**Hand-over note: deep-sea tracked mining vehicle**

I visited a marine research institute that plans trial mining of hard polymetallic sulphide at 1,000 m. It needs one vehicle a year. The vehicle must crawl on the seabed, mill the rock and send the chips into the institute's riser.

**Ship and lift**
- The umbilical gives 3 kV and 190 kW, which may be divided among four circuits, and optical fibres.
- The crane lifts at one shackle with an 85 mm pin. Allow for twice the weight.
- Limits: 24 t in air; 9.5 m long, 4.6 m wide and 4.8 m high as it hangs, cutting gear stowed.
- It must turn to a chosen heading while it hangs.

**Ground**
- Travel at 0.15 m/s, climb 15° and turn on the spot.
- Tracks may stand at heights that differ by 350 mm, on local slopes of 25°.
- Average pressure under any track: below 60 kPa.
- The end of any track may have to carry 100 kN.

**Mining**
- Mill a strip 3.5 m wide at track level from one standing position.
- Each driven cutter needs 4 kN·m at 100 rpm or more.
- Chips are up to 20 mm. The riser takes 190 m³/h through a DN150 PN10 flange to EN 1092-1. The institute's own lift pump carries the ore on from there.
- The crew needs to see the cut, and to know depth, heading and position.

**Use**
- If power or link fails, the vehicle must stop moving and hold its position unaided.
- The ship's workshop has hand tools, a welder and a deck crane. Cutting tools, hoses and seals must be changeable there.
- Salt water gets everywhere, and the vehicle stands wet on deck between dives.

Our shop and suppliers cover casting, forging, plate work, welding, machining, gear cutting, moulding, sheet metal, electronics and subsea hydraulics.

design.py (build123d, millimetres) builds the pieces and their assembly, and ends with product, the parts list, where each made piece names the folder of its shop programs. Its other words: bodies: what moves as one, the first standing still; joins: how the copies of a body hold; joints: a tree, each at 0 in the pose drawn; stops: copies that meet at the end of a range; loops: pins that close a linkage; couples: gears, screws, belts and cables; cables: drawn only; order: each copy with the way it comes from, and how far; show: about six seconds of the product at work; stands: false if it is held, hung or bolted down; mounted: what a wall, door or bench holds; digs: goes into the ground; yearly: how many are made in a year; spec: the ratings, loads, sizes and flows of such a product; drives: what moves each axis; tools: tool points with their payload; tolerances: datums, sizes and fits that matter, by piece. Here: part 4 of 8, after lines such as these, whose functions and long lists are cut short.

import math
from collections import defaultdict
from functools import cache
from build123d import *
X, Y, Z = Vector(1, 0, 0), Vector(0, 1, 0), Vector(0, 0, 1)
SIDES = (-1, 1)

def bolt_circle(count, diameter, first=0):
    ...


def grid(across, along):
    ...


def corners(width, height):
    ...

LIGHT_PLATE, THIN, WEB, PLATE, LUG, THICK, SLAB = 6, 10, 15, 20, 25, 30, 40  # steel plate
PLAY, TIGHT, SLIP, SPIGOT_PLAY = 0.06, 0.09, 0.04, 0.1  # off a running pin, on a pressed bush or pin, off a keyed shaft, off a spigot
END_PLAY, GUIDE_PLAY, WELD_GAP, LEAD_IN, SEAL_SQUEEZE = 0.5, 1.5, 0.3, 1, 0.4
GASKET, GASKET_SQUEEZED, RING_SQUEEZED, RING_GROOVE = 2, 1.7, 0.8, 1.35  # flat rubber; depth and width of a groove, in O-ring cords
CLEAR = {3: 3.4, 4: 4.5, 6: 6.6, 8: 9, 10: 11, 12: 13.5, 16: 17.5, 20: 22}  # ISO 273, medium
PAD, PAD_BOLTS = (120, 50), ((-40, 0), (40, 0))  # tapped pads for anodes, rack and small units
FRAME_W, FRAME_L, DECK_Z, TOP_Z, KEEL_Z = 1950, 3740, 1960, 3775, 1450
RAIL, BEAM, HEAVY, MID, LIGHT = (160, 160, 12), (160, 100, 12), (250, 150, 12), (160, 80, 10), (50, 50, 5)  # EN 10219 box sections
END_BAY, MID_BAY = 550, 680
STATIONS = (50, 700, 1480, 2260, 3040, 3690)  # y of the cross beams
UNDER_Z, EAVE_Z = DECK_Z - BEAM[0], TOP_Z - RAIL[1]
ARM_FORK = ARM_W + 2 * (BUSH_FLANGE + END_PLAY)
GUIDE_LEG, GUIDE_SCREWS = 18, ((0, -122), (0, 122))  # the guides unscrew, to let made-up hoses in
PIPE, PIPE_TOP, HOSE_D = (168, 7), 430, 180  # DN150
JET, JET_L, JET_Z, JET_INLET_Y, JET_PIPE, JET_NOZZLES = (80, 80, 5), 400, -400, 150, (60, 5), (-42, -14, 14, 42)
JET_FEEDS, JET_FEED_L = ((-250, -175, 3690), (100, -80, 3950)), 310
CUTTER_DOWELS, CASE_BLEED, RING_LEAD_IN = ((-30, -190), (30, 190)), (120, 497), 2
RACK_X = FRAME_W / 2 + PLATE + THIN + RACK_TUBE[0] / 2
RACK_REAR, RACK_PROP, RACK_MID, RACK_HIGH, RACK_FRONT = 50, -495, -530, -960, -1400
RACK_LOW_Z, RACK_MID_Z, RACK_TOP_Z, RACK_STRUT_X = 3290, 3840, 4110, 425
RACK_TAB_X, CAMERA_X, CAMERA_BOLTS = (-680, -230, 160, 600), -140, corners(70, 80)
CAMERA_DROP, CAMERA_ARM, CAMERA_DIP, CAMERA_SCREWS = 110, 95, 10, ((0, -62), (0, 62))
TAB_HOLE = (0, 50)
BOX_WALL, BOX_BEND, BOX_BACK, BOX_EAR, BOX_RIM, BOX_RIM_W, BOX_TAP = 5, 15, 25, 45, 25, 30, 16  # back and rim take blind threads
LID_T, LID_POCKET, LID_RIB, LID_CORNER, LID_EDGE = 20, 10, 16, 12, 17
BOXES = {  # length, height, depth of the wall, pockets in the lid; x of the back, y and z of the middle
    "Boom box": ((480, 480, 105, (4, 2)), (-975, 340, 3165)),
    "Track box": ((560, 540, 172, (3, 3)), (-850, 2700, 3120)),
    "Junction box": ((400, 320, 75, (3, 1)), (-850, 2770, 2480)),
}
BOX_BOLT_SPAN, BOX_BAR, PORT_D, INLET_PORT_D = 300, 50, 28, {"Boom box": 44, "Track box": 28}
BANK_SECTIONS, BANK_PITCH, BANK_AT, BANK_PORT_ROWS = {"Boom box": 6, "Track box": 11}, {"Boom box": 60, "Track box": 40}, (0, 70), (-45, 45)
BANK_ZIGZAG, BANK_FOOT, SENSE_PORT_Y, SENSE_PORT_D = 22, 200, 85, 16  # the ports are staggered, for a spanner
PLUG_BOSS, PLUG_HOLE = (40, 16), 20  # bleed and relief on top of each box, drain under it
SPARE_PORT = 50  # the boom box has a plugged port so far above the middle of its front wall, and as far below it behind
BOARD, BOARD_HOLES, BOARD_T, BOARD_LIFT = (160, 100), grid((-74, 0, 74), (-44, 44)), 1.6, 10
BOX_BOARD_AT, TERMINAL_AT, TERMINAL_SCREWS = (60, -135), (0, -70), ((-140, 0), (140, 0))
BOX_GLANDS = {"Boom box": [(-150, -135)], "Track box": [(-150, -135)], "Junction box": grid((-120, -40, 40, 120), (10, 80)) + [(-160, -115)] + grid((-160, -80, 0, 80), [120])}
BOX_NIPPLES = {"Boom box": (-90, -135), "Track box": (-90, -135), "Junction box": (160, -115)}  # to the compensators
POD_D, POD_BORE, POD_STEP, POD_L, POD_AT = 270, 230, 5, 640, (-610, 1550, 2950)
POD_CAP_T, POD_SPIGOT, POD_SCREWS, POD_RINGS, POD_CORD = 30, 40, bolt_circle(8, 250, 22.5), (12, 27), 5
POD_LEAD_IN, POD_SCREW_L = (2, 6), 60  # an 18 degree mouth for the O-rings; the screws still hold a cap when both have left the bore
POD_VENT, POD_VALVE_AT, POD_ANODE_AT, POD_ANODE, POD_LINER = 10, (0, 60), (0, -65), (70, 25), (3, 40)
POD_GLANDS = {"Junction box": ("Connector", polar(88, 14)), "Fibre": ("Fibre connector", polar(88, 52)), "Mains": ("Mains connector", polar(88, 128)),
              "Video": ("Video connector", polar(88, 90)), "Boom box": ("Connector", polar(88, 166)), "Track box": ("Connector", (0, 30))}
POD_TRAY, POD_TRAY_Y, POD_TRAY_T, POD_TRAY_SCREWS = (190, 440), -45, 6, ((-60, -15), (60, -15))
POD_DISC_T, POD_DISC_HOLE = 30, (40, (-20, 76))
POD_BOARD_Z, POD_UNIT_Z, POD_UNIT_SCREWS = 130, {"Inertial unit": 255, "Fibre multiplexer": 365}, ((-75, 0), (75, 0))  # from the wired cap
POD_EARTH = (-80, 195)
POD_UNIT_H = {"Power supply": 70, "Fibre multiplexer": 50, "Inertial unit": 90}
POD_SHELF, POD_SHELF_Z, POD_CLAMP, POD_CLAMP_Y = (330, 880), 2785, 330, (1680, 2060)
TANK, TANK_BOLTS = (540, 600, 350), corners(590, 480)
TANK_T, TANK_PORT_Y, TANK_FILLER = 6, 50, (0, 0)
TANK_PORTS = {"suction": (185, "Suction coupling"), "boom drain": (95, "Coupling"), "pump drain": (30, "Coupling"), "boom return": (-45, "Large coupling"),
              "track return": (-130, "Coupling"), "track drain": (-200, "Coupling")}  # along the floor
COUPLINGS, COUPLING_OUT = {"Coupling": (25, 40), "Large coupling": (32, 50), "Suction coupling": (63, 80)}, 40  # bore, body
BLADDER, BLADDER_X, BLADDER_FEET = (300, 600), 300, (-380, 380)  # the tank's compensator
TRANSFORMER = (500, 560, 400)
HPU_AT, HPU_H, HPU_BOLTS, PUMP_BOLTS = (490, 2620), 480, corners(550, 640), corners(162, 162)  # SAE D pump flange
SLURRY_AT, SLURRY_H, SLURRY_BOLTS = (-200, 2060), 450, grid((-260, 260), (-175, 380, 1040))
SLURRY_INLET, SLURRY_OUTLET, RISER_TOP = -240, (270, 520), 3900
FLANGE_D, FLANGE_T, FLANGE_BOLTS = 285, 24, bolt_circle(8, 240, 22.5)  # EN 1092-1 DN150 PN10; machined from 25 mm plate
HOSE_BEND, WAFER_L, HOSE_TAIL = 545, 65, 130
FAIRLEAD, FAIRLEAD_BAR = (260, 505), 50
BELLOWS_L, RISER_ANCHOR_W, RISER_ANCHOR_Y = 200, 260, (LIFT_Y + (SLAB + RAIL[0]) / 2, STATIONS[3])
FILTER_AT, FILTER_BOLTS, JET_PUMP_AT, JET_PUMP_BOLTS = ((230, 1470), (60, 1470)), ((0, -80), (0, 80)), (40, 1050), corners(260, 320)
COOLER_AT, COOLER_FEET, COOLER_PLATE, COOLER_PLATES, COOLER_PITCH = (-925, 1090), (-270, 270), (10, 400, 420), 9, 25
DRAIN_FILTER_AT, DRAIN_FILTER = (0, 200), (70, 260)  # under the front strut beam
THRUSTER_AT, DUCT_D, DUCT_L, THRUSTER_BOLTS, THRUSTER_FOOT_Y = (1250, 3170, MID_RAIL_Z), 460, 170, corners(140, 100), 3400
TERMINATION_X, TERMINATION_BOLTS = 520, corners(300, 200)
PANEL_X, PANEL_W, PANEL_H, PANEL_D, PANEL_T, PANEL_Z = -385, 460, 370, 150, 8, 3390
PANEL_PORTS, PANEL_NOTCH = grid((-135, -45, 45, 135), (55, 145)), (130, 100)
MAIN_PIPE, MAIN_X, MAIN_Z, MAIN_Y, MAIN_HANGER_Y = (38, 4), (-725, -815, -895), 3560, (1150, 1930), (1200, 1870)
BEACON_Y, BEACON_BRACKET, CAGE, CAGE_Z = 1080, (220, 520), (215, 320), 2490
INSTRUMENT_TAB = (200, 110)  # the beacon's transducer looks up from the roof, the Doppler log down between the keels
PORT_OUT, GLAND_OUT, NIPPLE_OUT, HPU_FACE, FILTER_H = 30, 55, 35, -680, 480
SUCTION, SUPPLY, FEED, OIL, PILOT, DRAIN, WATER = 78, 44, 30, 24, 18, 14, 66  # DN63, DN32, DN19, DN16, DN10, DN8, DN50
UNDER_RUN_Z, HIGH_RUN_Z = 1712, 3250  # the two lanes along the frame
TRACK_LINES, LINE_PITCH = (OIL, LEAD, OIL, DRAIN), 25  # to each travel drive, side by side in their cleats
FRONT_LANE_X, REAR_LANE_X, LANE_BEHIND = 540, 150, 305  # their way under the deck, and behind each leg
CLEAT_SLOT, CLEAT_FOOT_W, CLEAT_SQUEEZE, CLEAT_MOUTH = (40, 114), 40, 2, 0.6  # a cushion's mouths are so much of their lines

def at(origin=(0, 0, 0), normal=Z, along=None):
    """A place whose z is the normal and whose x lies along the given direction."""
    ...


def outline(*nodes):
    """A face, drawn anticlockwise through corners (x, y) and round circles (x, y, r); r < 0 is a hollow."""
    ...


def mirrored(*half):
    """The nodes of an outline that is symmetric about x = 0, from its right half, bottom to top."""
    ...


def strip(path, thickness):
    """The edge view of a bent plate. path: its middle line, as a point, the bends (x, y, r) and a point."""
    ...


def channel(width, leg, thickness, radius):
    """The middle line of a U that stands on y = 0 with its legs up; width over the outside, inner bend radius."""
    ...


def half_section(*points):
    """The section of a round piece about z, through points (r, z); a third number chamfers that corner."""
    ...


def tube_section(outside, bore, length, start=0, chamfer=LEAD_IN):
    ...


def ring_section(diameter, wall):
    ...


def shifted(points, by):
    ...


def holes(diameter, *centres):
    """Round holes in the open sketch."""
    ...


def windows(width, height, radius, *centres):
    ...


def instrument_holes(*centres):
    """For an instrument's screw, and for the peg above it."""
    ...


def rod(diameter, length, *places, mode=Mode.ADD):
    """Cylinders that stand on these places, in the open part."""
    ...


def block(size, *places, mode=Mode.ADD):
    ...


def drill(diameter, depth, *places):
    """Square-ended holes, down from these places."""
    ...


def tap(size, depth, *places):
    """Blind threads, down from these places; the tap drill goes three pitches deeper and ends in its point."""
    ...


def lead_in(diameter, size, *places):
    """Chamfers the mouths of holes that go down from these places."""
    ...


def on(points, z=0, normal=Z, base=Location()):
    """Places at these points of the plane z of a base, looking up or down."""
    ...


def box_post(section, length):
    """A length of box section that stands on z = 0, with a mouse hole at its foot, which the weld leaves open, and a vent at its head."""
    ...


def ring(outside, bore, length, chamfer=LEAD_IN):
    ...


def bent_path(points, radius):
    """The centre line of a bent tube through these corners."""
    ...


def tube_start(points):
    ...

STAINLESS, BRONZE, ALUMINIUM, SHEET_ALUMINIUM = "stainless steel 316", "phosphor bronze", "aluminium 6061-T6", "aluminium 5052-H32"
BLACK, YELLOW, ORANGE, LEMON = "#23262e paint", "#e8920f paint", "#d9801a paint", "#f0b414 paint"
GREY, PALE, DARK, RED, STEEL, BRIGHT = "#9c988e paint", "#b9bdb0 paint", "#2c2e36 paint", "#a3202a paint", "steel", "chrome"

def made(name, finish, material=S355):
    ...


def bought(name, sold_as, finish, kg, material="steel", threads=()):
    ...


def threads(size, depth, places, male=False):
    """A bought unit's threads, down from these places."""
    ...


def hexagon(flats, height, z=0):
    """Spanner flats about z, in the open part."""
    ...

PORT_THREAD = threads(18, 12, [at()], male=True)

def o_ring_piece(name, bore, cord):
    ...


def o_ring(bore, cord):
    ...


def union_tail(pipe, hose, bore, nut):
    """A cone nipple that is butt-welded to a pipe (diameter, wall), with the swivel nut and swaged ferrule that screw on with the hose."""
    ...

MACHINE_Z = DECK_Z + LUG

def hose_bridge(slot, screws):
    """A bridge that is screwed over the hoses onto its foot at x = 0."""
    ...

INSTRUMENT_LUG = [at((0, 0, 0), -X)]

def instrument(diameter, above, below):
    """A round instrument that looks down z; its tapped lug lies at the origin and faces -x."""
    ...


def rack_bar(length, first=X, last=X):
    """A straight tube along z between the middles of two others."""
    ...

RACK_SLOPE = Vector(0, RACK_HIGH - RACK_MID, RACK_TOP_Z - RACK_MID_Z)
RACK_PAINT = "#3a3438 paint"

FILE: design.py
@made("Rack prop", RACK_PAINT, "mild steel S235")
def make_rack_prop():
    return rack_bar(RACK_MID_Z - RACK_LOW_Z)


@made("Rack cross bar", RACK_PAINT, "mild steel S235")
def make_rack_cross_bar():
    return rack_bar(2 * RACK_X)


@made("Rack strut", RACK_PAINT, "mild steel S235")
def make_rack_strut():
    return rack_bar(RACK_HIGH - RACK_FRONT)


@made("Rack spine", RACK_PAINT, "mild steel S235")
def make_rack_spine():
    return rack_bar(RACK_SLOPE.length)


@made("Rack foot", RACK_PAINT)
def make_rack_foot():
    with BuildPart() as foot:
        with BuildSketch():
            RectangleRounded(*PAD, 8)
            holes(CLEAR[12], *PAD_BOLTS)
        extrude(amount=THIN)
    return foot.part


@made("Lamp tab", "#6b6668 paint")
def make_lamp_tab():
    with BuildPart() as tab:
        with BuildSketch():
            with Locations((0, 30)):
                RectangleRounded(70, 100, 6)
            instrument_holes(TAB_HOLE)
        extrude(amount=6)
    return tab.part


@made("Camera plate", RACK_PAINT)
def make_camera_plate():
    with BuildPart() as plate:
        with BuildSketch():
            RectangleRounded(100, 110, 10)
            holes(CLEAR[6], *CAMERA_BOLTS)
        extrude(amount=6)
    return plate.part


PAN_TILT = "oil-filled pan and tilt actuator: two 24 V 15 W servo motors with worm gears, 20 N m, potentiometers and built-in servo drivers on isolated RS-485"
TILT_THREADS = [at((s * CAMERA_ARM, 0, z), s * X) for s in SIDES for x, z in CAMERA_SCREWS]


@bought("Pan base", PAN_TILT, DARK, 1, "aluminium", threads(6, 12, on(CAMERA_BOLTS)))
def make_pan_base():
    with BuildPart() as base:
        revolve(half_section((0, 0), (0, -50), (20 - PLAY / 2, -50), (20 - PLAY / 2, -16), (62, -16, 2), (62, 0)), Axis.Z)
        drill(6, 12, *on(CAMERA_BOLTS))
    return base.part


@bought("Pan body", PAN_TILT, "#1d2028 paint", 4.5, "aluminium")
def make_pan_body():
    half = CAMERA_ARM - 12 - END_PLAY
    with BuildPart() as body:
        rod(104, CAMERA_DROP - 16, (0, 0, -CAMERA_DROP - END_PLAY))
        rod(124, 2 * half, at((-half, 0, -CAMERA_DROP), X))
        rod(24, 30, at((0, 50, -CAMERA_DROP + 20), Y))
        drill(40, 51, at())
        drill(30, 2 * half, at((half, 0, -CAMERA_DROP), X))
    return body.part


@bought("Tilt shaft", PAN_TILT, DARK, 1.2, "stainless steel", threads(6, 12, TILT_THREADS))
def make_tilt_shaft():
    with BuildPart() as shaft:
        rod(30 - PLAY, 2 * CAMERA_ARM - 24, at((12 - CAMERA_ARM, 0, 0), X))
        with BuildSketch(Plane.YZ.offset(CAMERA_ARM - 12), Plane.YZ.offset(-CAMERA_ARM)):
            SlotOverall(146, 50, rotation=90)
        extrude(amount=12)
        drill(6, 12, *TILT_THREADS)
    return shaft.part


def cradled(diameter, length, hood):
    """A round instrument on a foot at z = 0; it looks along x."""
    with BuildPart() as case:
        with BuildSketch():
            SlotOverall(146, 50, rotation=90)
            holes(CLEAR[6], *CAMERA_SCREWS)
        extrude(amount=8)
        axis = at((-length / 2, 0, diameter / 2 + 14), X)
        block((40, 40, 16), (0, 0, 8))
        rod(diameter, length, axis)
        rod(hood, 35, axis * Pos(0, 0, length - 35))
        rod(22, 35, axis * Pos(0, 0, -35))
        drill(hood - 20, 5, axis * Pos(0, 0, length))
    return case.part


@bought("Rack camera", "subsea Ethernet zoom camera, 24 V 10 W", "#55565a paint", 2.5, "aluminium")
def make_rack_camera():
    return cradled(90, 170, 96)


@bought("Rack lamp", "subsea LED lamp, 24 V 60 W", "#a7a59c paint", 2.2, "aluminium")
def make_rack_lamp():
    return cradled(96, 170, 116)


@bought("Sonar", "subsea scanning sonar, RS-485, 24 V 8 W", "#1d2028 paint", 1.5, "aluminium", threads(10, 18, INSTRUMENT_LUG))
def make_sonar():
    return instrument(70, 40, 50)


@bought("Beacon", "acoustic positioning beacon with its own battery, for a remote transducer", RED, 5, "aluminium", threads(10, 18, INSTRUMENT_LUG))
def make_beacon():
    return instrument(120, 70, 90)


@bought("Depth gauge", "subsea depth gauge, RS-485, 24 V 1 W", DARK, 1.5, "aluminium", threads(10, 18, INSTRUMENT_LUG))
def make_depth_gauge():
    return instrument(70, 20, 90)


@bought("Beacon head", "remote transducer of an acoustic positioning beacon, 30 degree beam", "black rubber", 1.5, "aluminium", threads(10, 18, INSTRUMENT_LUG))
def make_beacon_head():
    return instrument(80, 20, 90)


@bought("Doppler log", "subsea four-beam Doppler log, 30 degree beams, RS-485, 24 V 4 W", DARK, 2.7, "aluminium", threads(10, 18, INSTRUMENT_LUG))
def make_doppler_log():
    return instrument(120, 60, 70)


@made("Instrument tab", BLACK)
def make_instrument_tab():
    with BuildPart() as tab:
        with BuildSketch():
            Rectangle(*INSTRUMENT_TAB)
            instrument_holes((0, 0))
        extrude(amount=THIN)
    return tab.part


BEACON_HOLE, CAGE_HOLE = (60, 25 - BEACON_BRACKET[1] / 2), (20, 25 - CAGE[1] / 2)


@made("Beacon bracket", BLACK)
def make_beacon_bracket():
    wide, high = BEACON_BRACKET
    with BuildPart() as bracket:
        with BuildSketch():
            RectangleRounded(wide, high, 10)
            windows(wide - 70, 270, 10, (0, high / 2 - 175))
            windows(wide - 70, 120, 10, (0, 110 - high / 2))
            instrument_holes(BEACON_HOLE)
        extrude(amount=PLATE)
    return bracket.part


@made("Gauge cage", BLACK)
def make_gauge_cage():
    wide, high = CAGE
    with BuildPart() as cage:
        with BuildSketch():
            RectangleRounded(wide, high, 10)
            windows(90, high - 80, 10, (wide / 2 - 70, 10))
            windows(45, high - 80, 10, (55 - wide / 2, 10))
            instrument_holes(CAGE_HOLE)
        extrude(amount=PLATE)
    return cage.part


# ---------------------------------------------------------------- oil-filled boxes; z points out of the frame, y up
def box_bolts(name):
    return corners(BOX_BOLT_SPAN, BOXES[name][0][1] + BOX_EAR + 4)


def lid_screws(name):
    long, high = (size - 2 * LID_EDGE for size in BOXES[name][0][:2])
    return grid([long * k / 3 - long / 2 for k in range(4)], (-high / 2, high / 2)) + grid((-long / 2, long / 2), (-high / 6, high / 6))


def bank_sections(name):
    count = BANK_SECTIONS[name]
    return [(k - (count - 1) / 2) * BANK_PITCH[name] for k in range(count)]


def bank_ports(name):
    """Diameter and centre: return and supply in the inlet section, two in each of the others, and last the load-sense port."""
    sections = bank_sections(name)
    ports = [(PORT_D if k else INLET_PORT_D[name], (x, y - (-1) ** k * BANK_ZIGZAG)) for k, x in enumerate(sections) for y in BANK_PORT_ROWS]
    return [*ports, (SENSE_PORT_D, (sections[0], SENSE_PORT_Y))]


def bank_bolts(name):
    return corners(BANK_SECTIONS[name] * BANK_PITCH[name] + 26, 100)


def box_back(name):
    long, high = BOXES[name][0][:2]
    with BuildPart() as back:
        with BuildSketch():
            RectangleRounded(long + 16, high + 2 * BOX_EAR, 12)
            holes(CLEAR[12], *box_bolts(name))
            holes(24, *BOX_GLANDS[name])
            holes(18, BOX_NIPPLES[name])
        extrude(amount=BOX_BACK)
        if name in BANK_SECTIONS:
            for size, centre in bank_ports(name):
                mouth = Pos(*BANK_AT, BOX_BACK) * Pos(*centre)
                drill(size, BOX_BACK, mouth)
                lead_in(size, RING_LEAD_IN, mouth)
            tap(8, BOX_TAP, *on(shifted(bank_bolts(name), BANK_AT), BOX_BACK))
            tap(3, 8, *on(shifted(BOARD_HOLES, BOX_BOARD_AT), BOX_BACK))
        else:
            tap(6, 14, *on(shifted(TERMINAL_SCREWS, TERMINAL_AT), BOX_BACK))
    return back.part


def box_wall_path(name):
    long, high = BOXES[name][0][:2]
    return channel(long, high / 2, BOX_WALL, BOX_BEND)


def wall_ports(name):
    long, high, deep = BOXES[name][0][:3]
    return [at((0, 0, deep / 2), -Y)] + [at((-long / 2, high / 2 - SPARE_PORT, deep / 2), -X)] * (name == "Boom box")

def box_wall(name):
    with BuildPart() as wall:
        extrude(strip(box_wall_path(name), BOX_WALL), BOXES[name][0][2], Z)
        drill(PLUG_HOLE, BOX_WALL, *wall_ports(name))
    return wall.part


@made("Plug boss", GREY, ALUMINIUM)
def make_plug_boss():
    return ring(PLUG_BOSS[0], 18, PLUG_BOSS[1])


def box_frame(name):
    long, high = BOXES[name][0][:2]
    with BuildSketch() as frame:
        RectangleRounded(long + 6, high + 6, BOX_BEND + 3)
        windows(long - 2 * BOX_RIM_W, high - 2 * BOX_RIM_W, 10, (0, 0))
    return frame.sketch


def box_rim(name):
    with BuildPart() as rim:
        extrude(box_frame(name), BOX_RIM)
        tap(8, BOX_TAP, *on(lid_screws(name), BOX_RIM))
    return rim.part


def box_gasket(name):
    with BuildPart() as gasket:
        extrude(box_frame(name), GASKET)
        drill(CLEAR[8], GASKET, *on(lid_screws(name), GASKET))
    return gasket.part


def lid_pockets(name):
    """Length, height and centres of the pockets between a lid's ribs."""
    long, high, deep, (columns, rows) = BOXES[name][0]
    pitch = [(size - 2 * BOX_RIM_W + LID_RIB) / count for size, count in ((long, columns), (high, rows))]
    centres = grid(*([(k - (count - 1) / 2) * step for k in range(count)] for step, count in zip(pitch, (columns, rows))))
    return pitch[0] - LID_RIB, pitch[1] - LID_RIB, centres


def box_lid(name):
    long, high = BOXES[name][0][:2]
    pocket_l, pocket_h, centres = lid_pockets(name)
    with BuildPart() as lid:
        with BuildSketch():
            RectangleRounded(long + 6, high + 6, BOX_BEND + 3)
            holes(CLEAR[8], *lid_screws(name))
        extrude(amount=LID_T)
        with BuildSketch(Plane.XY.offset(LID_T)):
            with Locations(*centres):
                RectangleRounded(pocket_l, pocket_h, LID_CORNER)
        extrude(amount=-LID_POCKET, mode=Mode.SUBTRACT)
    return lid.part


@made("Boom box back", GREY, SHEET_ALUMINIUM)
def make_boom_box_back():
    return box_back("Boom box")


@made("Boom box wall", GREY, SHEET_ALUMINIUM)
def make_boom_box_wall():
    return box_wall("Boom box")


@made("Boom box rim", GREY, SHEET_ALUMINIUM)
def make_boom_box_rim():
    return box_rim("Boom box")


@made("Boom box gasket", "black rubber", "rubber NBR")
def make_boom_box_gasket():
    return box_gasket("Boom box")


@made("Boom box lid", "#aeaaa0 paint", ALUMINIUM)
def make_boom_box_lid():
    return box_lid("Boom box")


@made("Track box back", GREY, SHEET_ALUMINIUM)
def make_track_box_back():
    return box_back("Track box")


@made("Track box wall", GREY, SHEET_ALUMINIUM)
def make_track_box_wall():
    return box_wall("Track box")


@made("Track box rim", GREY, SHEET_ALUMINIUM)
def make_track_box_rim():
    return box_rim("Track box")


@made("Track box gasket", "black rubber", "rubber NBR")
def make_track_box_gasket():
    return box_gasket("Track box")


@made("Track box lid", "#aeaaa0 paint", ALUMINIUM)
def make_track_box_lid():
    return box_lid("Track box")


@made("Junction box back", GREY, SHEET_ALUMINIUM)
def make_junction_box_back():
    return box_back("Junction box")


@made("Junction box wall", GREY, SHEET_ALUMINIUM)
def make_junction_box_wall():
    return box_wall("Junction box")


@made("Junction box rim", GREY, SHEET_ALUMINIUM)
def make_junction_box_rim():
    return box_rim("Junction box")


@made("Junction box gasket", "black rubber", "rubber NBR")
def make_junction_box_gasket():
    return box_gasket("Junction box")


@made("Junction box lid", "#aeaaa0 paint", ALUMINIUM)
def make_junction_box_lid():
    return box_lid("Junction box")


def box_bar(length, middle):
    with BuildPart() as bar:
        with BuildSketch():
            Rectangle(length, BOX_BAR)
            holes(12, *((middle + s * BOX_BOLT_SPAN / 2, 0) for s in SIDES))
        extrude(amount=LUG)
    return bar.part


BOX_BAYS = {"Boom box": (STATIONS[0] + STATIONS[1]) / 2, "Track box": (STATIONS[3] + STATIONS[4]) / 2, "Junction box": (STATIONS[3] + STATIONS[4]) / 2}


@made("Boom box bar", BLACK)
def make_boom_box_bar():
    return box_bar(END_BAY, BOX_BAYS["Boom box"] - BOXES["Boom box"][1][1])


@made("Track box bar", BLACK)
def make_track_box_bar():
    return box_bar(MID_BAY, BOX_BAYS["Track box"] - BOXES["Track box"][1][1])


@made("Junction box bar", BLACK)
def make_junction_box_bar():
    return box_bar(MID_BAY, BOX_BAYS["Junction box"] - BOXES["Junction box"][1][1])


def valve_bank(name):
    """Its foot stands on z = 0; the ports reach down through the box's back, each with an O-ring."""
    long = BANK_SECTIONS[name] * BANK_PITCH[name]
    sections = [(x, 0) for x in bank_sections(name)]
    with BuildPart() as bank:
        with BuildSketch():
            Rectangle(long + 46, BANK_FOOT)
            holes(CLEAR[8], *bank_bolts(name))
        extrude(amount=12)
        block((BANK_PITCH[name] - 2, 120, 85), *on(sections, 12))
        rod(34, 60, *(at((x, s * 60, 60), s * Y) for (x, y), s in grid(sections[1:], SIDES)))  # solenoids
        for size, centre in bank_ports(name):
            rod(size - 0.2, BOX_BACK + PORT_OUT, at((*centre, 0), -Z))
    return bank.part


@bought("Boom box valves", "load-sensing proportional valve bank with O-ringed bulkhead ports: 370 L/min inlet with relief and unloading valve, 5 sections of 180 L/min, 24 V 0.8 A coils", DARK, 42)
def make_boom_box_valves():
    return valve_bank("Boom box")


@bought("Track box valves", "load-sensing proportional valve bank with O-ringed bulkhead ports: 150 L/min inlet with relief and unloading valve, 10 sections of 65 L/min, 24 V 0.8 A coils", DARK, 60)
def make_track_box_valves():
    return valve_bank("Track box")


@bought("Terminal rail", "rail with 48 spring terminals, 16 A, five screened pair couplers and a water-ingress probe", "grey plastic", 0.7, "PA6")
def make_terminal_rail():
    with BuildPart() as rail:
        with BuildSketch():
            Rectangle(300, 35)
            holes(CLEAR[6], *TERMINAL_SCREWS)
        extrude(amount=5)
        block((28, 60, 42), *((32 * k - 112, 0, 5) for k in range(8)))
    return rail.part


GLAND_THREAD = threads(24, 24, [at()], male=True)


def connector(shell):
    """Sealed inside; drawn with a bore for its leads."""
    with BuildPart() as socket:
        revolve(half_section((0, -24), (12, -24), (12, 0), (shell / 2, 0), (shell / 2, 35), (9, GLAND_OUT), (0, GLAND_OUT)), Axis.Z)
        hexagon(32, 10)
        drill(14, GLAND_OUT + 24, (0, 0, GLAND_OUT))
    return socket.part


# Each kind has a shell of its own, so that no plug fits another kind's socket. The shells are of the housings' own metal, hard-anodised
@bought("Connector", "keyed subsea bulkhead connector M24 x 1.5, anodised shell, with O-ring and plug, 12 ways, 10 A, and three screened pairs", "black rubber", 0.15, "aluminium", GLAND_THREAD)
def make_connector():
    return connector(30)


@bought("Mains connector", "keyed subsea bulkhead connector M24 x 1.5, anodised shell, with O-ring and plug, 3 ways with leading earth, 600 V 16 A", "#a3202a rubber", 0.12, "aluminium", GLAND_THREAD)
def make_mains_connector():
    return connector(22)


@bought("Video connector", "keyed subsea Ethernet bulkhead connector M24 x 1.5, anodised shell, with O-ring and plug, five screened pairs", "#2a4a8a rubber", 0.12, "aluminium", GLAND_THREAD)
def make_video_connector():
    return connector(26)


@bought("Fibre connector", "subsea optical bulkhead connector M24 x 1.5, anodised shell, with O-ring and plug, two single-mode fibres", "aluminium", 0.1, "aluminium", GLAND_THREAD)
def make_fibre_connector():
    return connector(20)


@bought("Board spacer", "hexagon spacer M3 x 10, male and female", "brass", 0.002, "brass", threads(3, 6, [at()], male=True) + threads(3, 7, [at((0, 0, BOARD_LIFT))]))
def make_board_spacer():
    with BuildPart() as spacer:
        with BuildSketch():
            RegularPolygon(2.75, 6, major_radius=False)
        extrude(amount=BOARD_LIFT)
        rod(3, 6, (0, 0, -6))
        drill(3, 7.5, (0, 0, BOARD_LIFT))
    return spacer.part


def bare_board():
    with BuildPart() as board:
        with BuildSketch():
            Rectangle(*BOARD)
            holes(3.2, *BOARD_HOLES)
        extrude(amount=BOARD_T)
    return board.part


@made("Driver board", "green", "FR4")
def make_driver_board():
    return bare_board()


@made("Control board", "green", "FR4")
def make_control_board():
    return bare_board()


# ---------------------------------------------------------------- dry pressure housing, along z
POD_SEAT = POD_SPIGOT + 5
POD_GROOVE = (POD_BORE - 2 * RING_SQUEEZED * POD_CORD, 6)


@made("Pod tube", PALE, ALUMINIUM)
def make_pod_tube():
    seat, bore, mouth, cone = POD_BORE / 2, POD_BORE / 2 - POD_STEP, POD_BORE / 2 + POD_LEAD_IN[0], POD_LEAD_IN[1]
    with BuildPart() as tube:
        revolve(half_section((seat, cone), (mouth, 0), (POD_D / 2, 0, LEAD_IN), (POD_D / 2, POD_L, LEAD_IN), (mouth, POD_L), (seat, POD_L - cone), (seat, POD_L - POD_SEAT),
                             (bore, POD_L - POD_SEAT - POD_STEP), (bore, POD_SEAT + POD_STEP), (seat, POD_SEAT)), Axis.Z)
        tap(8, POD_SCREW_L - POD_CAP_T + 2, *on(POD_SCREWS, POD_L), *on(POD_SCREWS, 0, -Z))
    return tube.part


def pod_cap(wired):
    """Its flange stands on z = 0; the spigot with two O-ring grooves points down."""
    spigot, (floor, wide) = POD_BORE / 2 - 0.05, POD_GROOVE
    grooves = [point for z in reversed(POD_RINGS) for point in ((spigot, -z - wide / 2), (floor / 2, -z - wide / 2), (floor / 2, wide / 2 - z), (spigot, wide / 2 - z))]
    with BuildPart() as cap:
        revolve(half_section((0, -POD_SPIGOT), (spigot, -POD_SPIGOT, LEAD_IN), *grooves, (spigot, 0), (POD_D / 2, 0), (POD_D / 2, POD_CAP_T, 2), (0, POD_CAP_T)), Axis.Z)
        drill(CLEAR[8], POD_CAP_T, *on(POD_SCREWS, POD_CAP_T))
        tap(8, 18, (*POD_ANODE_AT, POD_CAP_T))
        if wired:
            drill(24, POD_CAP_T + POD_SPIGOT, *on([centre for piece, centre in POD_GLANDS.values()], POD_CAP_T))
            tap(6, 14, *on(POD_TRAY_SCREWS, -POD_SPIGOT, -Z))
        else:
            tap(18, 16, (*POD_VALVE_AT, POD_CAP_T))
            drill(POD_VENT, POD_CAP_T + POD_SPIGOT, (*POD_VALVE_AT, POD_CAP_T))
    return cap.part


@made("Pod cap", PALE, ALUMINIUM)
def make_pod_cap():
    return pod_cap(False)


@made("Pod wired cap", PALE, ALUMINIUM)
def make_pod_wired_cap():
    return pod_cap(True)


@bought("Pod valve", "subsea relief valve M18 x 1.5 with O-ring and pull-to-vent knob, opens outward at 70 kPa, shut to 60 MPa, hard-anodised", "aluminium", 0.04, "aluminium", PORT_THREAD)
def make_pod_valve():
    with BuildPart() as relief:
        hexagon(24, 10)
        revolve(half_section((0, -12), (9, -12, 1), (9, 0), (10, 0), (10, 20, 1), (4, 20), (4, 25), (9, 25), (9, 30, 1), (0, 30)), Axis.Z)
    return relief.part


@bought("Pod anode", "Al-Zn-In disc anode 70 x 25, bolt-on", "aluminium", 0.25, "aluminium")
def make_pod_anode():
    with BuildPart() as anode:
        revolve(tube_section(POD_ANODE[0], CLEAR[8], POD_ANODE[1]), Axis.Z)
        drill(20, POD_ANODE[1] - THIN, (0, 0, POD_ANODE[1]))
    return anode.part


POD_GRIP_D = POD_D + 2 * POD_LINER[0]


@bought("Pod liner", "self-adhesive isolating liner for pipe clamps, EPDM 40 x 3", "black rubber", 0.12, "rubber EPDM")
def make_pod_liner():
    return ring(POD_GRIP_D, POD_D, POD_LINER[1], 0.3)


@o_ring_piece("Pod O-ring", POD_GROOVE[0], POD_CORD)
def make_pod_o_ring():
    return o_ring(POD_GROOVE[0], POD_CORD)


TRAY_PATH = [(x + POD_TRAY[1] / 2, *rest) for x, *rest in channel(POD_TRAY[1], 55, POD_TRAY_T, 8)]


@made("Pod tray", "aluminium", SHEET_ALUMINIUM)
def make_pod_tray():
    """x runs from the wired cap into the housing, y up."""
    middle = POD_TRAY[0] / 2
    with BuildPart() as tray:
        extrude(strip(TRAY_PATH, POD_TRAY_T), POD_TRAY[0], Z)
        drill(CLEAR[6], POD_TRAY_T, *(at((lip, y - POD_TRAY_Y, middle + x), X) for lip, (x, y) in grid((POD_TRAY_T, POD_TRAY[1]), POD_TRAY_SCREWS)))
        drill(3, POD_TRAY_T, *(at((POD_BOARD_Z + y, POD_TRAY_T, middle + x), Y) for x, y in BOARD_HOLES))
        drill(4, POD_TRAY_T, *(at((z, POD_TRAY_T, middle + x), Y) for z, (x, y) in grid(POD_UNIT_Z.values(), POD_UNIT_SCREWS)))
        drill(4, POD_TRAY_T, at((POD_EARTH[1], POD_TRAY_T, middle + POD_EARTH[0]), Y))
    return tray.part


@made("Tray disc", "aluminium", ALUMINIUM)
def make_tray_disc():
    """Slides in the housing's bore: it carries the tray's far end, and leads the power supply's heat into the wall. The tray meets its top."""
    with BuildPart() as disc:
        revolve(tube_section(POD_BORE - 2 * POD_STEP - 2 * SPIGOT_PLAY, 0, POD_DISC_T), Axis.Z)
        drill(POD_DISC_HOLE[0], POD_DISC_T, (*POD_DISC_HOLE[1], POD_DISC_T))
        tap(6, 14, *on(POD_TRAY_SCREWS, POD_DISC_T))
        tap(4, 10, *on(POD_UNIT_SCREWS, 0, -Z))
    return disc.part


@bought("Earth lug", "crimped ring terminal M4 with serrated face, for the earth core", "brass", 0.002, "brass")
def make_earth_lug():
    with BuildPart() as lug:
        with BuildSketch():
            add(outline((0, 0, 4.5), (16, 0, 2.5)))
            holes(CLEAR[4], (0, 0))
        extrude(amount=1)
        rod(5, 10, at((8, 0, 2.7), X))
    return lug.part


def pod_unit(height):
    with BuildPart() as unit:
        with BuildSketch():
            RectangleRounded(170, 60, 5)
            holes(CLEAR[4], *POD_UNIT_SCREWS)
        extrude(amount=4)
        block((130, 96, height), (0, 0, 0))
    return unit.part


@bought("Power supply", "power supply 230 V to 24 V 600 W, conduction-cooled", "aluminium", 1.6, "aluminium")
def make_power_supply():
    return pod_unit(POD_UNIT_H["Power supply"])


@bought("Fibre multiplexer", "fibre multiplexer with network switch, video and RS-485 ports, 24 V 12 W", "black plastic", 0.6, "aluminium")
def make_fibre_multiplexer():
    return pod_unit(POD_UNIT_H["Fibre multiplexer"])


@bought("Inertial unit", "fibre-gyro heading and attitude unit, 24 V 10 W", "#2a4a8a paint", 1.4, "aluminium")
def make_inertial_unit():
    return pod_unit(POD_UNIT_H["Inertial unit"])


@made("Pod post", BLACK)
def make_pod_post():
    return box_post(BEAM, POD_SHELF_Z - THIN - DECK_Z)


@made("Pod shelf", BLACK)
def make_pod_shelf():
    with BuildPart() as shelf:
        with BuildSketch():
            RectangleRounded(*POD_SHELF, 15)
            windows(200, 260, 30, (0, 0))
        extrude(amount=THIN)
    return shelf.part


CLAMP_GAP, CLAMP_EAR, CLAMP_SCREW = 2, 40, POD_GRIP_D / 2 + 17


@made("Pod saddle", BLACK)
def make_pod_saddle():
    with BuildPart() as saddle:
        with BuildSketch():
            add(outline(*mirrored((POD_CLAMP / 2 - 20, POD_SHELF_Z - POD_AT[2]), (POD_CLAMP / 2 + 5, -70), (POD_CLAMP / 2 + 5, -CLAMP_GAP))))
            holes(POD_GRIP_D, (0, 0))
        extrude(amount=LUG)
        tap(10, 24, *(at((s * CLAMP_SCREW, -CLAMP_GAP, LUG / 2), Y) for s in SIDES))
    return saddle.part


@made("Pod clamp", BLACK)
def make_pod_clamp():
    with BuildPart() as clamp:
        with BuildSketch():
            add(outline(*mirrored((POD_CLAMP / 2 + 5, 0), (POD_CLAMP / 2 + 5, CLAMP_EAR), (POD_GRIP_D / 2 + 6, CLAMP_EAR), (POD_GRIP_D / 2 - 55, POD_GRIP_D / 2 - 40, 60))))
            holes(POD_GRIP_D, (0, 0))
        extrude(amount=LUG)
        drill(CLEAR[10], CLAMP_EAR, *(at((s * CLAMP_SCREW, CLAMP_EAR, LUG / 2), Y) for s in SIDES))
    return clamp.part


# ---------------------------------------------------------------- tank, power unit, slurry line and thrusters
TANK_PATH = channel(TANK[0], TANK[1] / 2, TANK_T, 15)


@made("Tank floor", BLACK, STAINLESS)
def make_tank_floor():
    with BuildPart() as floor:
        with BuildSketch():
            RectangleRounded(TANK[0] + 90, TANK[1] + 20, 15)
            holes(CLEAR[12], *TANK_BOLTS)
            for x, piece in TANK_PORTS.values():
                holes(COUPLINGS[piece][1] + WELD_GAP, (x, TANK_PORT_Y))
        extrude(amount=THIN)
    return floor.part


@made("Tank wall", BLACK, STAINLESS)
def make_tank_wall():
    with BuildPart() as wall:
        extrude(strip(TANK_PATH, TANK_T), TANK[2], Z)
    return wall.part


@made("Tank top", BLACK, STAINLESS)
def make_tank_top():
    with BuildPart() as top:
        with BuildSketch():
            RectangleRounded(TANK[0] + 16, TANK[1] + 16, 25)
            holes(COUPLINGS["Coupling"][1] + WELD_GAP, TANK_FILLER)
        extrude(amount=THIN)
    return top.part


def coupling(bore, body):
    with BuildPart() as fitting:
        revolve(half_section((bore / 2, -COUPLING_OUT), (body / 2, -COUPLING_OUT, 2), (body / 2, COUPLING_OUT, 2), (bore / 2, COUPLING_OUT)), Axis.Z)
        with BuildSketch():
            RegularPolygon(body / 2 + 5, 6, major_radius=False)
            holes(bore, (0, 0))
        extrude(amount=18)
    return fitting.part


@bought("Coupling", "weld-in bulkhead hose coupling, 25 mm, stainless steel 316", "stainless steel", 0.5, STAINLESS)
def make_coupling():
    return coupling(*COUPLINGS["Coupling"])


@bought("Large coupling", "weld-in bulkhead hose coupling, 32 mm, stainless steel 316", "stainless steel", 0.8, STAINLESS)
def make_large_coupling():
    return coupling(*COUPLINGS["Large coupling"])


@bought("Suction coupling", "weld-in bulkhead hose coupling, 63 mm, stainless steel 316", "stainless steel", 1.5, STAINLESS)
def make_suction_coupling():
    return coupling(*COUPLINGS["Suction coupling"])


@bought("Filler", "weld-in filler socket with sealed bleed plug, stainless steel 316", "stainless steel", 0.4, STAINLESS)
def make_filler():
    with BuildPart() as filler:
        revolve(half_section((0, -THIN), (COUPLINGS["Coupling"][1] / 2, -THIN, 1), (COUPLINGS["Coupling"][1] / 2, 0), (26, 0), (26, 20, 2), (0, 20)), Axis.Z)
        with BuildSketch(Plane.XY.offset(20)):
            RegularPolygon(16, 6, major_radius=False)
        extrude(amount=14)
    return filler.part


PANEL_PATH = channel(PANEL_W, PANEL_D, PANEL_T, 20)


@made("Hose panel", BLACK)
def make_hose_panel():
    with BuildPart() as panel:
        extrude(strip(PANEL_PATH, PANEL_T), PANEL_H, Z)
        drill(COUPLINGS["Coupling"][1] + WELD_GAP, PANEL_T, *(at((x, 0, z), -Y) for x, z in PANEL_PORTS))
        drill(JET_PIPE[0] + WELD_GAP, PANEL_T, at((JET_FEEDS[0][0] - PANEL_X, 0, JET_FEEDS[0][2] - PANEL_Z), -Y))
        block((PANEL_NOTCH[0], 2 * PANEL_T, PANEL_NOTCH[1]), (-RACK_STRUT_X - PANEL_X, 0, PANEL_H - PANEL_NOTCH[1]), mode=Mode.SUBTRACT)
    return panel.part


@made("Oil main", "stainless steel", STAINLESS)
def make_oil_main():
    with BuildPart() as main:
        extrude(ring_section(*MAIN_PIPE), MAIN_Y[1] - MAIN_Y[0])
    return main.part


@bought("Oil tail", "weld-on cone nipple ISO 8434-1 38S with the swivel nut and ferrule of a DN32 hose, stainless steel 316", "stainless steel", 0.7, STAINLESS)
def make_oil_tail():
    return union_tail(MAIN_PIPE, SUPPLY, 28, 60)


@bought("Reducing tail", "weld-on cone nipple ISO 8434-1 38 mm to 25S with the swivel nut and ferrule of a DN19 hose", "stainless steel", 0.5, STAINLESS)
def make_reducing_tail():
    return union_tail(MAIN_PIPE, FEED, 19, 46)


@made("Main hanger", BLACK)
def make_main_hanger():
    with BuildPart() as hanger:
        with BuildSketch():
            add(outline((MAIN_X[-1] - 15, -15, 20), (MAIN_X[0], 0, 35), (MAIN_X[1] - 20, EAVE_Z - MAIN_Z), (MAIN_X[-1] - 35, EAVE_Z - MAIN_Z)))
            holes(MAIN_PIPE[0] + WELD_GAP, *((x, 0) for x in MAIN_X))
        extrude(amount=THIN)
    return hanger.part


def motor_case(radius, start, length, height):
    """A ribbed oil-filled motor along y, with its terminal box on top."""
    axis = at((0, start, height), Y)
    rod(2 * radius - 30, length, axis)
    rod(2 * radius, 50, axis, axis * Pos(0, 0, length - 70))
    rod(2 * radius - 10, 14, *(axis * Pos(0, 0, 110 + k * (length - 250) / 7) for k in range(8)))
    block((220, 240, 130), (0, start + length / 2, height + radius - 40))


def feet(points, height, bolt, width):
    """Cross bearers under a unit, one to each pair of bolts."""
    reach = 2 * points[-1][0] + 70
    for y in sorted({y for x, y in points}):
        block((reach, 110, 30), (0, y, 0))
        block((width, 80, height), (0, y, 0))
    drill(CLEAR[bolt], 30, *on(points, 30))


PUMP_THREADS = [at((x, HPU_FACE, HPU_H + z), -Y) for x, z in PUMP_BOLTS]


@bought("Power unit motor", "oil-filled subsea motor 3 kV 132 kW 1480 rpm, with bell housing and coupling", "#3d4654 paint", 1380, threads=threads(20, 32, PUMP_THREADS))
def make_power_unit_motor():
    with BuildPart() as motor:
        motor_case(250, -500, 1000, HPU_H)
        with Locations(at((0, -500, HPU_H), -Y)):
            Cone(215, 150, -500 - HPU_FACE, align=(Align.CENTER, Align.CENTER, Align.MIN))
        feet(HPU_BOLTS, HPU_H - 120, 20, 340)
        drill(152.4, 15, at((0, HPU_FACE, HPU_H), -Y))
        drill(45, 80, at((0, HPU_FACE, HPU_H), -Y))
        drill(20, 34, *PUMP_THREADS)
    return motor.part


PUMP_BODIES = ((110, 330, 260), (455, 265, 200))  # start, length and width of the 250 and the 100 cm3 pump
PUMP_PORTS = {"suction": (86, (0, 155, 170)), "Boom box": (52, (0, 155, 350)), "Track box": (44, (0, 125, 560)), "drain": (36, (85, 155, 290)),
              "Boom box sense": (20, (-80, 190, 410)), "Track box sense": (20, (-55, 160, 680))}  # diameter, mouth


@bought("Oil pump", "double axial piston pump 250 + 100 cm3, 21 MPa, load sensing, limited to 118 kW, with common suction and case drain, SAE D flange", DARK, 180)
def make_oil_pump():
    with BuildPart() as pump:
        with BuildSketch():
            RectangleRounded(210, 210, 24)
            holes(CLEAR[20], *PUMP_BOLTS)
        extrude(amount=25)
        revolve(half_section((0, -75), (22.4, -75), (22.4, -12), (76.15, -12), (76.15, 0), (90, 0), (90, 110), (0, 110)), Axis.Z)
        for start, long, wide in PUMP_BODIES:
            with BuildSketch(Plane.XY.offset(start)):
                RectangleRounded(wide, wide, 45)
            extrude(amount=long)
            rod(140, 15, (0, 0, start - 15))
        for name, (size, mouth) in PUMP_PORTS.items():
            rod(size, 40, at(mouth, -Y))
            if "sense" in name:
                block((50, 56, 60), at(mouth, -Y) * Pos(0, 0, 20))  # regulator
    return pump.part


FILTER_PORTS = [Vector(0, s * 85, FILTER_H - 40) for s in SIDES]


@bought("Oil filter", "pressure filter 400 L/min, 21 MPa, 10 micron, stainless bowl", "stainless steel", 32, "stainless steel")
def make_oil_filter():
    with BuildPart() as bowl:
        with BuildSketch():
            SlotOverall(200, 110, rotation=90)
            holes(CLEAR[12], *FILTER_BOLTS)
        extrude(amount=15)
        rod(110, FILTER_H - 80, (0, 0))
        block((130, 130, 80), (0, 0, FILTER_H - 80))
        rod(48, 170, at(FILTER_PORTS[0], Y))
    return bowl.part


COOLER_PORTS = [Vector((COOLER_PLATES - 3) * COOLER_PITCH, s * (COOLER_PLATE[1] / 2 - 40), COOLER_PLATE[2] + 60) for s in SIDES]


@bought("Oil cooler", "immersion plate oil cooler, 3 m2, 35 kW at 50 K over the sea, 400 L/min, with bypass valve, stainless steel 316", "stainless steel", 55, STAINLESS)
def make_oil_cooler():
    """Stands on its foot bar, which lies along y; the sea rises between the plates."""
    with BuildPart() as cooler:
        block((80, 2 * COOLER_FEET[1] + PAD[0], THIN), (0, 0, 0))
        block(COOLER_PLATE, *(((k - 1) * COOLER_PITCH, 0, THIN) for k in range(COOLER_PLATES)))
        rod(64, COOLER_PLATES * COOLER_PITCH, *(at((-1.5 * COOLER_PITCH, port.Y, COOLER_PLATE[2]), X) for port in COOLER_PORTS))
        rod(50, 60, *(at(port, -Z) for port in COOLER_PORTS))
        drill(CLEAR[12], THIN, *((0, y + along, THIN) for y, (along, across) in grid(COOLER_FEET, PAD_BOLTS)))
    return cooler.part


DRAIN_FILTER_AXIS = at((0, 65, 40), X)


@bought("Drain filter", "in-line water-absorbing drain filter, 40 L/min, 25 micron, with magnet and 50 kPa bypass", "stainless steel", 4, "stainless steel")
def make_drain_filter():
    outside, long = DRAIN_FILTER
    with BuildPart() as strainer:
        block((PAD[0], 90, THIN), (0, 25, 0))
        rod(outside, long - 50, DRAIN_FILTER_AXIS * Pos(0, 0, 25 - long / 2))
        rod(32, long, DRAIN_FILTER_AXIS * Pos(0, 0, -long / 2))
        drill(CLEAR[12], THIN, *on(PAD_BOLTS, THIN))
    return strainer.part


JET_PUMP_PORTS = [Vector(150, s * 45, 340) for s in SIDES]


@bought("Jet pump", "subsea water pump with 3 kV 11 kW motor, 40 m3/h at 6 bar", "#3d4654 paint", 190)
def make_jet_pump():
    with BuildPart() as pump:
        feet(JET_PUMP_BOLTS, 100, 12, 180)
        axis = at((200, 0, 190), -X)
        rod(270, 100, axis)
        rod(230, 440, axis)
        rod(90, 50, axis * Pos(0, 0, -50))
        rod(70, 140, *(port - 140 * Z for port in JET_PUMP_PORTS))
        block((180, 300, 40), (0, 0, 60))
    return pump.part


@bought("Transformer", "oil-filled subsea transformer 3 kV to 230 V, 2 kVA, with fuses on both sides and insulation monitor", "#1f232b paint", 360)
def make_transformer():
    with BuildPart() as pod:
        with BuildSketch():
            RectangleRounded(TANK[0] + 90, TRANSFORMER[1], 15)
            holes(CLEAR[12], *TANK_BOLTS)
        extrude(amount=THIN)
        with BuildSketch():
            RectangleRounded(*TRANSFORMER[:2], 40)
        extrude(amount=TRANSFORMER[2])
        block((TRANSFORMER[0] + 30, 12, TRANSFORMER[2] - 100), *((0, 70 * k, 50) for k in range(-2, 3)))
        rod(50, 40, *(at(port - 40 * Y, Y) for port in TRANSFORMER_PORTS))
    return pod.part


TRANSFORMER_PORTS = [Vector(x, TRANSFORMER[1] / 2 + 40, 300) for x in (-170, 170)]  # 230 V out, 3 kV in
TERMINATION_PORTS = {name: Vector(x, -165, z) for name, x, z in (("jet pump", -70, 150), ("slurry pump", 0, 150), ("power unit", 70, 150), ("fibre", -35, 75), ("controls", 35, 75))}


@made("Termination pad", BLACK)
def make_termination_pad():
    with BuildPart() as pad:
        with BuildSketch():
            RectangleRounded(350, 250, 15)
            holes(16, *TERMINATION_BOLTS)
        extrude(amount=LUG)
    return pad.part


@bought("Umbilical termination", "umbilical termination with bend restrictor and five connectors: three 3 kV three-phase circuits of 40, 16 and 6 A, a 3 kV pair of 2 A, and fibres", DARK, 140)
def make_umbilical_termination():
    with BuildPart() as head:
        with BuildSketch():
            RectangleRounded(350, 250, 15)
            holes(CLEAR[16], *TERMINATION_BOLTS)
        extrude(amount=20)
        with BuildSketch():
            RectangleRounded(250, 250, 30)
        extrude(amount=200)
        revolve(half_section((0, 200), (80, 200), (80, 230), (45, 300), (30, 300), (30, 260), (0, 260)), Axis.Z)
        rod(45, 40, *(at(port, Y) for port in TERMINATION_PORTS.values()))
    return head.part


LEVEL_PLUG, BLADDER_PLUG = Vector(95, 0, 190), Vector(0, 0, BLADDER[1] + 30)  # the level sensors' sockets


@bought("Compensator", "spring-loaded oil compensator 5 L, 34 to 69 kPa, with level sensor on RS-485, 24 V", "#8a8078 paint", 16, "aluminium")
def make_compensator():
    """Hangs by its tab, which lies on z = 0; x points down."""
    with BuildPart() as can:
        with BuildSketch():
            add(outline((-35, 0, 25), (110, -25), (110, 25)))
            holes(CLEAR[12], *PAD_BOLTS)
        extrude(amount=THIN)
        axis = at((80, 0, 75), X)
        revolve(axis * half_section((0, 0), (80, 0), (80, 30), (60, 30), (60, 330), (80, 330), (80, 355), (72, 355), (72, 520, 12), (0, 520)), Axis(axis))
        rod(10, 300, *(axis * Pos(x, y, 30) for x, y in bolt_circle(4, 142, 45)))
        rod(22, 40, at(LEVEL_PLUG, -Z))
    return can.part


BLADDER_AXIS = at((-BLADDER[1] / 2, 0, BLADDER[0] / 2 + 30), X)


@bought("Tank compensator", "spring-loaded oil compensator 30 L, 34 to 69 kPa, with relief valve and level sensor on RS-485, 24 V", "#8a8078 paint", 70, "aluminium")
def make_tank_compensator():
    """Lies along x on its foot bar; its port is at -x."""
    radius, long = BLADDER[0] / 2, BLADDER[1]
    with BuildPart() as can:
        revolve(BLADDER_AXIS * half_section((0, -NIPPLE_OUT), (18, -NIPPLE_OUT), (18, 0), (radius, 0, 4), (radius, 30), (radius - 12, 30), (radius - 12, long - 30),
                                            (radius, long - 30), (radius, long, 4), (0, long)), Axis(BLADDER_AXIS))
        rod(22, 30, BLADDER_AXIS * at(BLADDER_PLUG, -Z))
        block((2 * BLADDER_FEET[1] + PAD[0], 80, THIN), (0, 0, 0))
        block((30, 80, 50), *((s * (long / 2 - 15), 0, 0) for s in SIDES))
        drill(CLEAR[12], THIN, *(place for x in BLADDER_FEET for place in on(shifted(PAD_BOLTS, (x, 0)), THIN)))
    return can.part


SLURRY = "centrifugal slurry pump DN150 in chromium white iron, with oil-filled motor 3 kV 45 kW 980 rpm"
INLET_FACE = at((0, SLURRY_INLET, SLURRY_H), -Y)
OUTLET_FACE = at((SLURRY_OUTLET[0], 0, SLURRY_H + SLURRY_OUTLET[1]))
PUMP_FLANGE_THREADS = on(FLANGE_BOLTS, base=INLET_FACE) + on(FLANGE_BOLTS, base=OUTLET_FACE)

@bought("Slurry pump", SLURRY, "#2f3540 paint", 1560, "cast iron", threads(20, 28, PUMP_FLANGE_THREADS))
def make_slurry_pump():
    axis = at((0, 0, SLURRY_H), Y)
    with BuildPart() as pump:
        revolve(axis * half_section((0, SLURRY_INLET), (FLANGE_D / 2, SLURRY_INLET), (FLANGE_D / 2, SLURRY_INLET + 30), (100, SLURRY_INLET + 30), (100, -135), (290, -135),
                                    (300, -120), (390, -120, 45), (390, 120, 45), (300, 120), (290, 135), (140, 135), (140, 420), (0, 420)), Axis(axis))
        rod(200, SLURRY_OUTLET[1], OUTLET_FACE * Pos(0, 0, -SLURRY_OUTLET[1]))
        rod(FLANGE_D, 30, OUTLET_FACE * Pos(0, 0, -30))
        motor_case(230, 420, 880, SLURRY_H)
        feet(SLURRY_BOLTS, SLURRY_H - 90, 20, 260)
        revolve(axis * half_section((0, SLURRY_INLET), (75, SLURRY_INLET), (75, -85), (355, -85, 35), (355, 85, 35), (45, 85), (45, 400), (0, 400)), Axis(axis), mode=Mode.SUBTRACT)
        drill(150, SLURRY_OUTLET[1] - 20, OUTLET_FACE)
        drill(20, 30, *PUMP_FLANGE_THREADS)
    return pump.part


@bought("Impeller", SLURRY, STEEL, 120, "cast iron")
def make_impeller():
    with BuildPart() as impeller:
        revolve(half_section((0, 55), (260, 55), (260, 84.5), (45 - PLAY / 2, 84.5), (45 - PLAY / 2, 399.5), (0, 399.5)), Axis.Z)
        revolve(half_section((78, -84.5), (260, -84.5), (260, -55), (78, -55)), Axis.Z)
        block((190, 24, 110), *(Rot(0, 0, 72 * k) * Pos(150, 0, -55) * Rot(0, 0, 50) for k in range(5)))
    return impeller.part


@made("Pipe flange", BLACK)
def make_pipe_flange():
    with BuildPart() as flange:
        with BuildSketch():
            Circle(FLANGE_D / 2)
            holes(PIPE[0] + WELD_GAP, (0, 0))
            holes(CLEAR[20], *FLANGE_BOLTS)
        extrude(amount=FLANGE_T)
    return flange.part


RISER_FROM = MACHINE_Z + SLURRY_H + SLURRY_OUTLET[1] + BELLOWS_L


@made("Riser pipe", BLACK)
def make_riser_pipe():
    with BuildPart() as pipe:
        extrude(ring_section(*PIPE), RISER_TOP - RISER_FROM - 10)
    return pipe.part


RISER_BOLTS = [(x, y - SLURRY_AT[1]) for y in RISER_ANCHOR_Y for x, _ in PAD_BOLTS]


@made("Riser anchor", BLACK)
def make_riser_anchor():
    """Takes the pull of the hose to the ship into two roof beams; the origin is on the riser's axis."""
    front, back = (y - SLURRY_AT[1] for y in RISER_ANCHOR_Y)
    with BuildPart() as anchor:
        with BuildSketch():
            add(outline(*mirrored((45, front, 30), (RISER_ANCHOR_W / 2 - 100, 0, 100), (45, back, 30))))
            holes(PIPE[0] + WELD_GAP, (0, 0))
            holes(CLEAR[12], *RISER_BOLTS)
        extrude(amount=PLATE)
    return anchor.part


@bought("Bellows", "rubber expansion joint DN150 PN10 with wear liner, sealing faces and steel flanges, one tapped", DARK, 16, threads=threads(20, LUG, on(FLANGE_BOLTS, BELLOWS_L)))
def make_bellows():
    """Seals on both flanges, and keeps the riser's loads off the pump's casing."""
    neck, middle, top = 88, BELLOWS_L / 2, BELLOWS_L - LUG
    with BuildPart() as joint:
        revolve(half_section((75, 0), (FLANGE_D / 2, 0, 1), (FLANGE_D / 2, PLATE, 1), (neck, PLATE), (neck, middle - 40), (neck + 12, middle - 15), (neck + 12, middle + 15),
                             (neck, middle + 40), (neck, top), (FLANGE_D / 2, top, 1), (FLANGE_D / 2, BELLOWS_L, 1), (75, BELLOWS_L)), Axis.Z)
        drill(CLEAR[20], PLATE, *on(FLANGE_BOLTS, PLATE))
        drill(20, LUG, *on(FLANGE_BOLTS, BELLOWS_L))
    return joint.part


FAIRLEAD_PATH = [(s * FAIRLEAD[0] / 2, 0, z) for s, z in ((-1, 0), (-1, -FAIRLEAD[1]), (1, -FAIRLEAD[1]), (1, 0))]
FAIRLEAD_BEND = 1.5 * FAIRLEAD_BAR


@made("Fairlead", BLACK, "mild steel S235")
def make_fairlead():
    """The suction hose slides and sinks in this stirrup as the boom draws it out of the frame."""
    path = bent_path(FAIRLEAD_PATH, FAIRLEAD_BEND)
    with BuildPart() as stirrup:
        with BuildSketch(tube_start(FAIRLEAD_PATH)):
            Circle(FAIRLEAD_BAR / 2)
        sweep(path=path)
    return stirrup.part


DILUTION_PLUG = Vector(-82, 275, WAFER_L / 2)


@bought("Dilution valve", "ball valve DN50 with 24 V actuator, on a wafer ring DN150 PN10 with gasket", DARK, 28, STAINLESS)
def make_dilution_valve():
    """The ring lies about z; the valve stands along y."""
    branch = at((0, 0, WAFER_L / 2), Y)
    with BuildPart() as valve_body:
        revolve(tube_section(FLANGE_D, 150, WAFER_L), Axis.Z)
        revolve(branch * half_section((0, 130), (30, 130), (30, 200), (48, 205), (48, 275), (36, 280), (36, 305), (0, 305)), Axis(branch))
        block((80, 70, 70), at(DILUTION_PLUG, -Y))
        drill(50, 305, branch * Pos(0, 0, 305))
        drill(CLEAR[20], WAFER_L, *on(FLANGE_BOLTS, WAFER_L))
    return valve_body.part


@bought("Hose tail", "flanged hose tail DN150 PN10 with gasket", "#3a3d44 paint", 13)
def make_hose_tail():
    with BuildPart() as tail:
        revolve(half_section((75, 0), (FLANGE_D / 2, 0), (FLANGE_D / 2, PLATE, 1), (90, PLATE), (90, 55), (96, 60), (96, HOSE_TAIL, 2), (75, HOSE_TAIL)), Axis.Z)
        drill(CLEAR[20], PLATE, *on(FLANGE_BOLTS, PLATE))
    return tail.part


@made("Thruster pad", BLACK)
def make_thruster_pad():
    with BuildPart() as pad:
        with BuildSketch():
            RectangleRounded(180, 140, 12)
            holes(12, *THRUSTER_BOLTS)
        extrude(amount=PLATE)
    return pad.part


THRUSTER = "ducted hydraulic thruster 380 mm, 45 cm3, 2.5 kN at 1200 rpm, its shaft seal compensated through the case drain"
THRUSTER_FOOT = at((FRAME_W / 2 + PLATE - THRUSTER_AT[0], 0, THRUSTER_FOOT_Y - THRUSTER_AT[1]), X, Z)
THRUSTER_PORTS, THRUSTER_DRAIN = [Vector(-10, s * 30, 400) for s in SIDES], Vector(35, 0, 400)


@bought("Thruster", THRUSTER, "#34353a paint", 48, "aluminium")
def make_thruster():
    """Along z, with its foot toward -x."""
    outer, half = DUCT_D / 2, DUCT_L / 2
    with BuildPart() as thruster:
        with BuildSketch(Plane.XZ):
            add(outline((outer - 18, 18 - half, 18), (outer - 28, half - 6, 6), (outer - 22, -15, 15)))
        revolve(axis=Axis.Z)
        revolve(half_section((20, 45), (55, 45), (75, 110), (75, 350), (60, 380), (0, 380), (0, 200), (20, 200)), Axis.Z)
        block((outer - 75, 10, 30), *(Rot(0, 0, 90 * k) * Pos(outer / 2 + 12.5, 0, half - 35) for k in range(4)))
        block((DUCT_D - 20, 20, 8), (0, 0, -half - 8))  # guard bar across the mouth
        block((16, 20, 12), *((s * (outer - 18), 0, -half) for s in SIDES))
        block((180, 140, 15), THRUSTER_FOOT)
        block((90, 40, -THRUSTER_FOOT.position.X - 60), THRUSTER_FOOT)
        rod(30, 20, *(port - 20 * Z for port in THRUSTER_PORTS))
        rod(20, 20, THRUSTER_DRAIN - 20 * Z)
        drill(CLEAR[12], 15, *on(THRUSTER_BOLTS, 15, base=THRUSTER_FOOT))
    return thruster.part


@bought("Propeller", THRUSTER, "#77736c paint", 5, "aluminium")
def make_propeller():
    with BuildPart() as propeller:
        revolve(half_section((0, -80), (18, -72), (42, -40), (50, 0), (50, 44.5), (20 - PLAY / 2, 44.5), (20 - PLAY / 2, 199.5), (0, 199.5)), Axis.Z)
        with BuildSketch(*(Plane(Rot(0, 0, 120 * k + 30) * Rot(24, 0, 0) * Pos(0, 0, -4)) for k in range(3))):
            add(outline((36, -22), (150, -62, 24), (168, 0, 20), (150, 62, 24), (36, 22)))
        extrude(amount=8)
    return propeller.part


# ---------------------------------------------------------------- cleats
# They hold the travel drives' lines under the deck, on the leg and on the track, with a free loop for lift and one for pitch
CLEAT_HALF, CLEAT_SCREWS = CLEAT_SLOT[1] / 2 + GUIDE_LEG, [(0, s * (CLEAT_SLOT[1] + GUIDE_LEG) / 2) for s in SIDES]
CLEAT_RISE = WEB + CLEAT_SLOT[0] / 2  # from the back of a foot to the middle of the lines
LINE_OFFSETS = [LINE_PITCH * (k - (len(TRACK_LINES) - 1) / 2) for k in range(len(TRACK_LINES))]


@made("Hose cleat", BLACK)
def make_hose_cleat():
    return hose_bridge(CLEAT_SLOT, CLEAT_SCREWS)


@made("Cleat cushion", "black rubber", "rubber NBR")
def make_cleat_cushion():
    """Its back is glued to the foot at x = 0. The lines are pushed in through its mouths, and the cleat squeezes it onto them."""
    back, front, half = -CLEAT_SQUEEZE / 2, CLEAT_SLOT[0] + CLEAT_SQUEEZE / 2, CLEAT_SLOT[1] / 2
    with BuildPart() as cushion:
        with BuildSketch():
            add(outline((back, -half), (front - 8, 8 - half, 8), (front - 8, half - 8, 8), (back, half)))
            for line, y in zip(TRACK_LINES, LINE_OFFSETS):
                with Locations((CLEAT_SLOT[0] / 2, y)):
                    Circle(line / 2, mode=Mode.SUBTRACT)
                    Rectangle(front, CLEAT_MOUTH * line, align=(Align.MIN, Align.CENTER), mode=Mode.SUBTRACT)
        extrude(amount=PLATE)
    return cushion.part


def cleat_foot(low, high):
    """Reaches so far to each side of its cleat's middle."""
    with BuildPart() as foot:
        with BuildSketch():
            add(outline(*mirrored((CLEAT_FOOT_W / 2, -low), (CLEAT_FOOT_W / 2, high))))
            holes(8, *CLEAT_SCREWS)
        extrude(amount=WEB)
    return foot.part


@made("Cleat hanger", BLACK)
def make_cleat_hanger():
    return cleat_foot(CLEAT_HALF, UNDER_Z - UNDER_RUN_Z)


@made("Cleat bracket", BLACK)
def make_cleat_bracket():
    return cleat_foot(LANE_BEHIND - ARM_FORK / 2 - LUG, CLEAT_HALF)


@made("Cleat pad", ORANGE)
def make_cleat_pad():
    return cleat_foot(CLEAT_HALF, CLEAT_HALF)
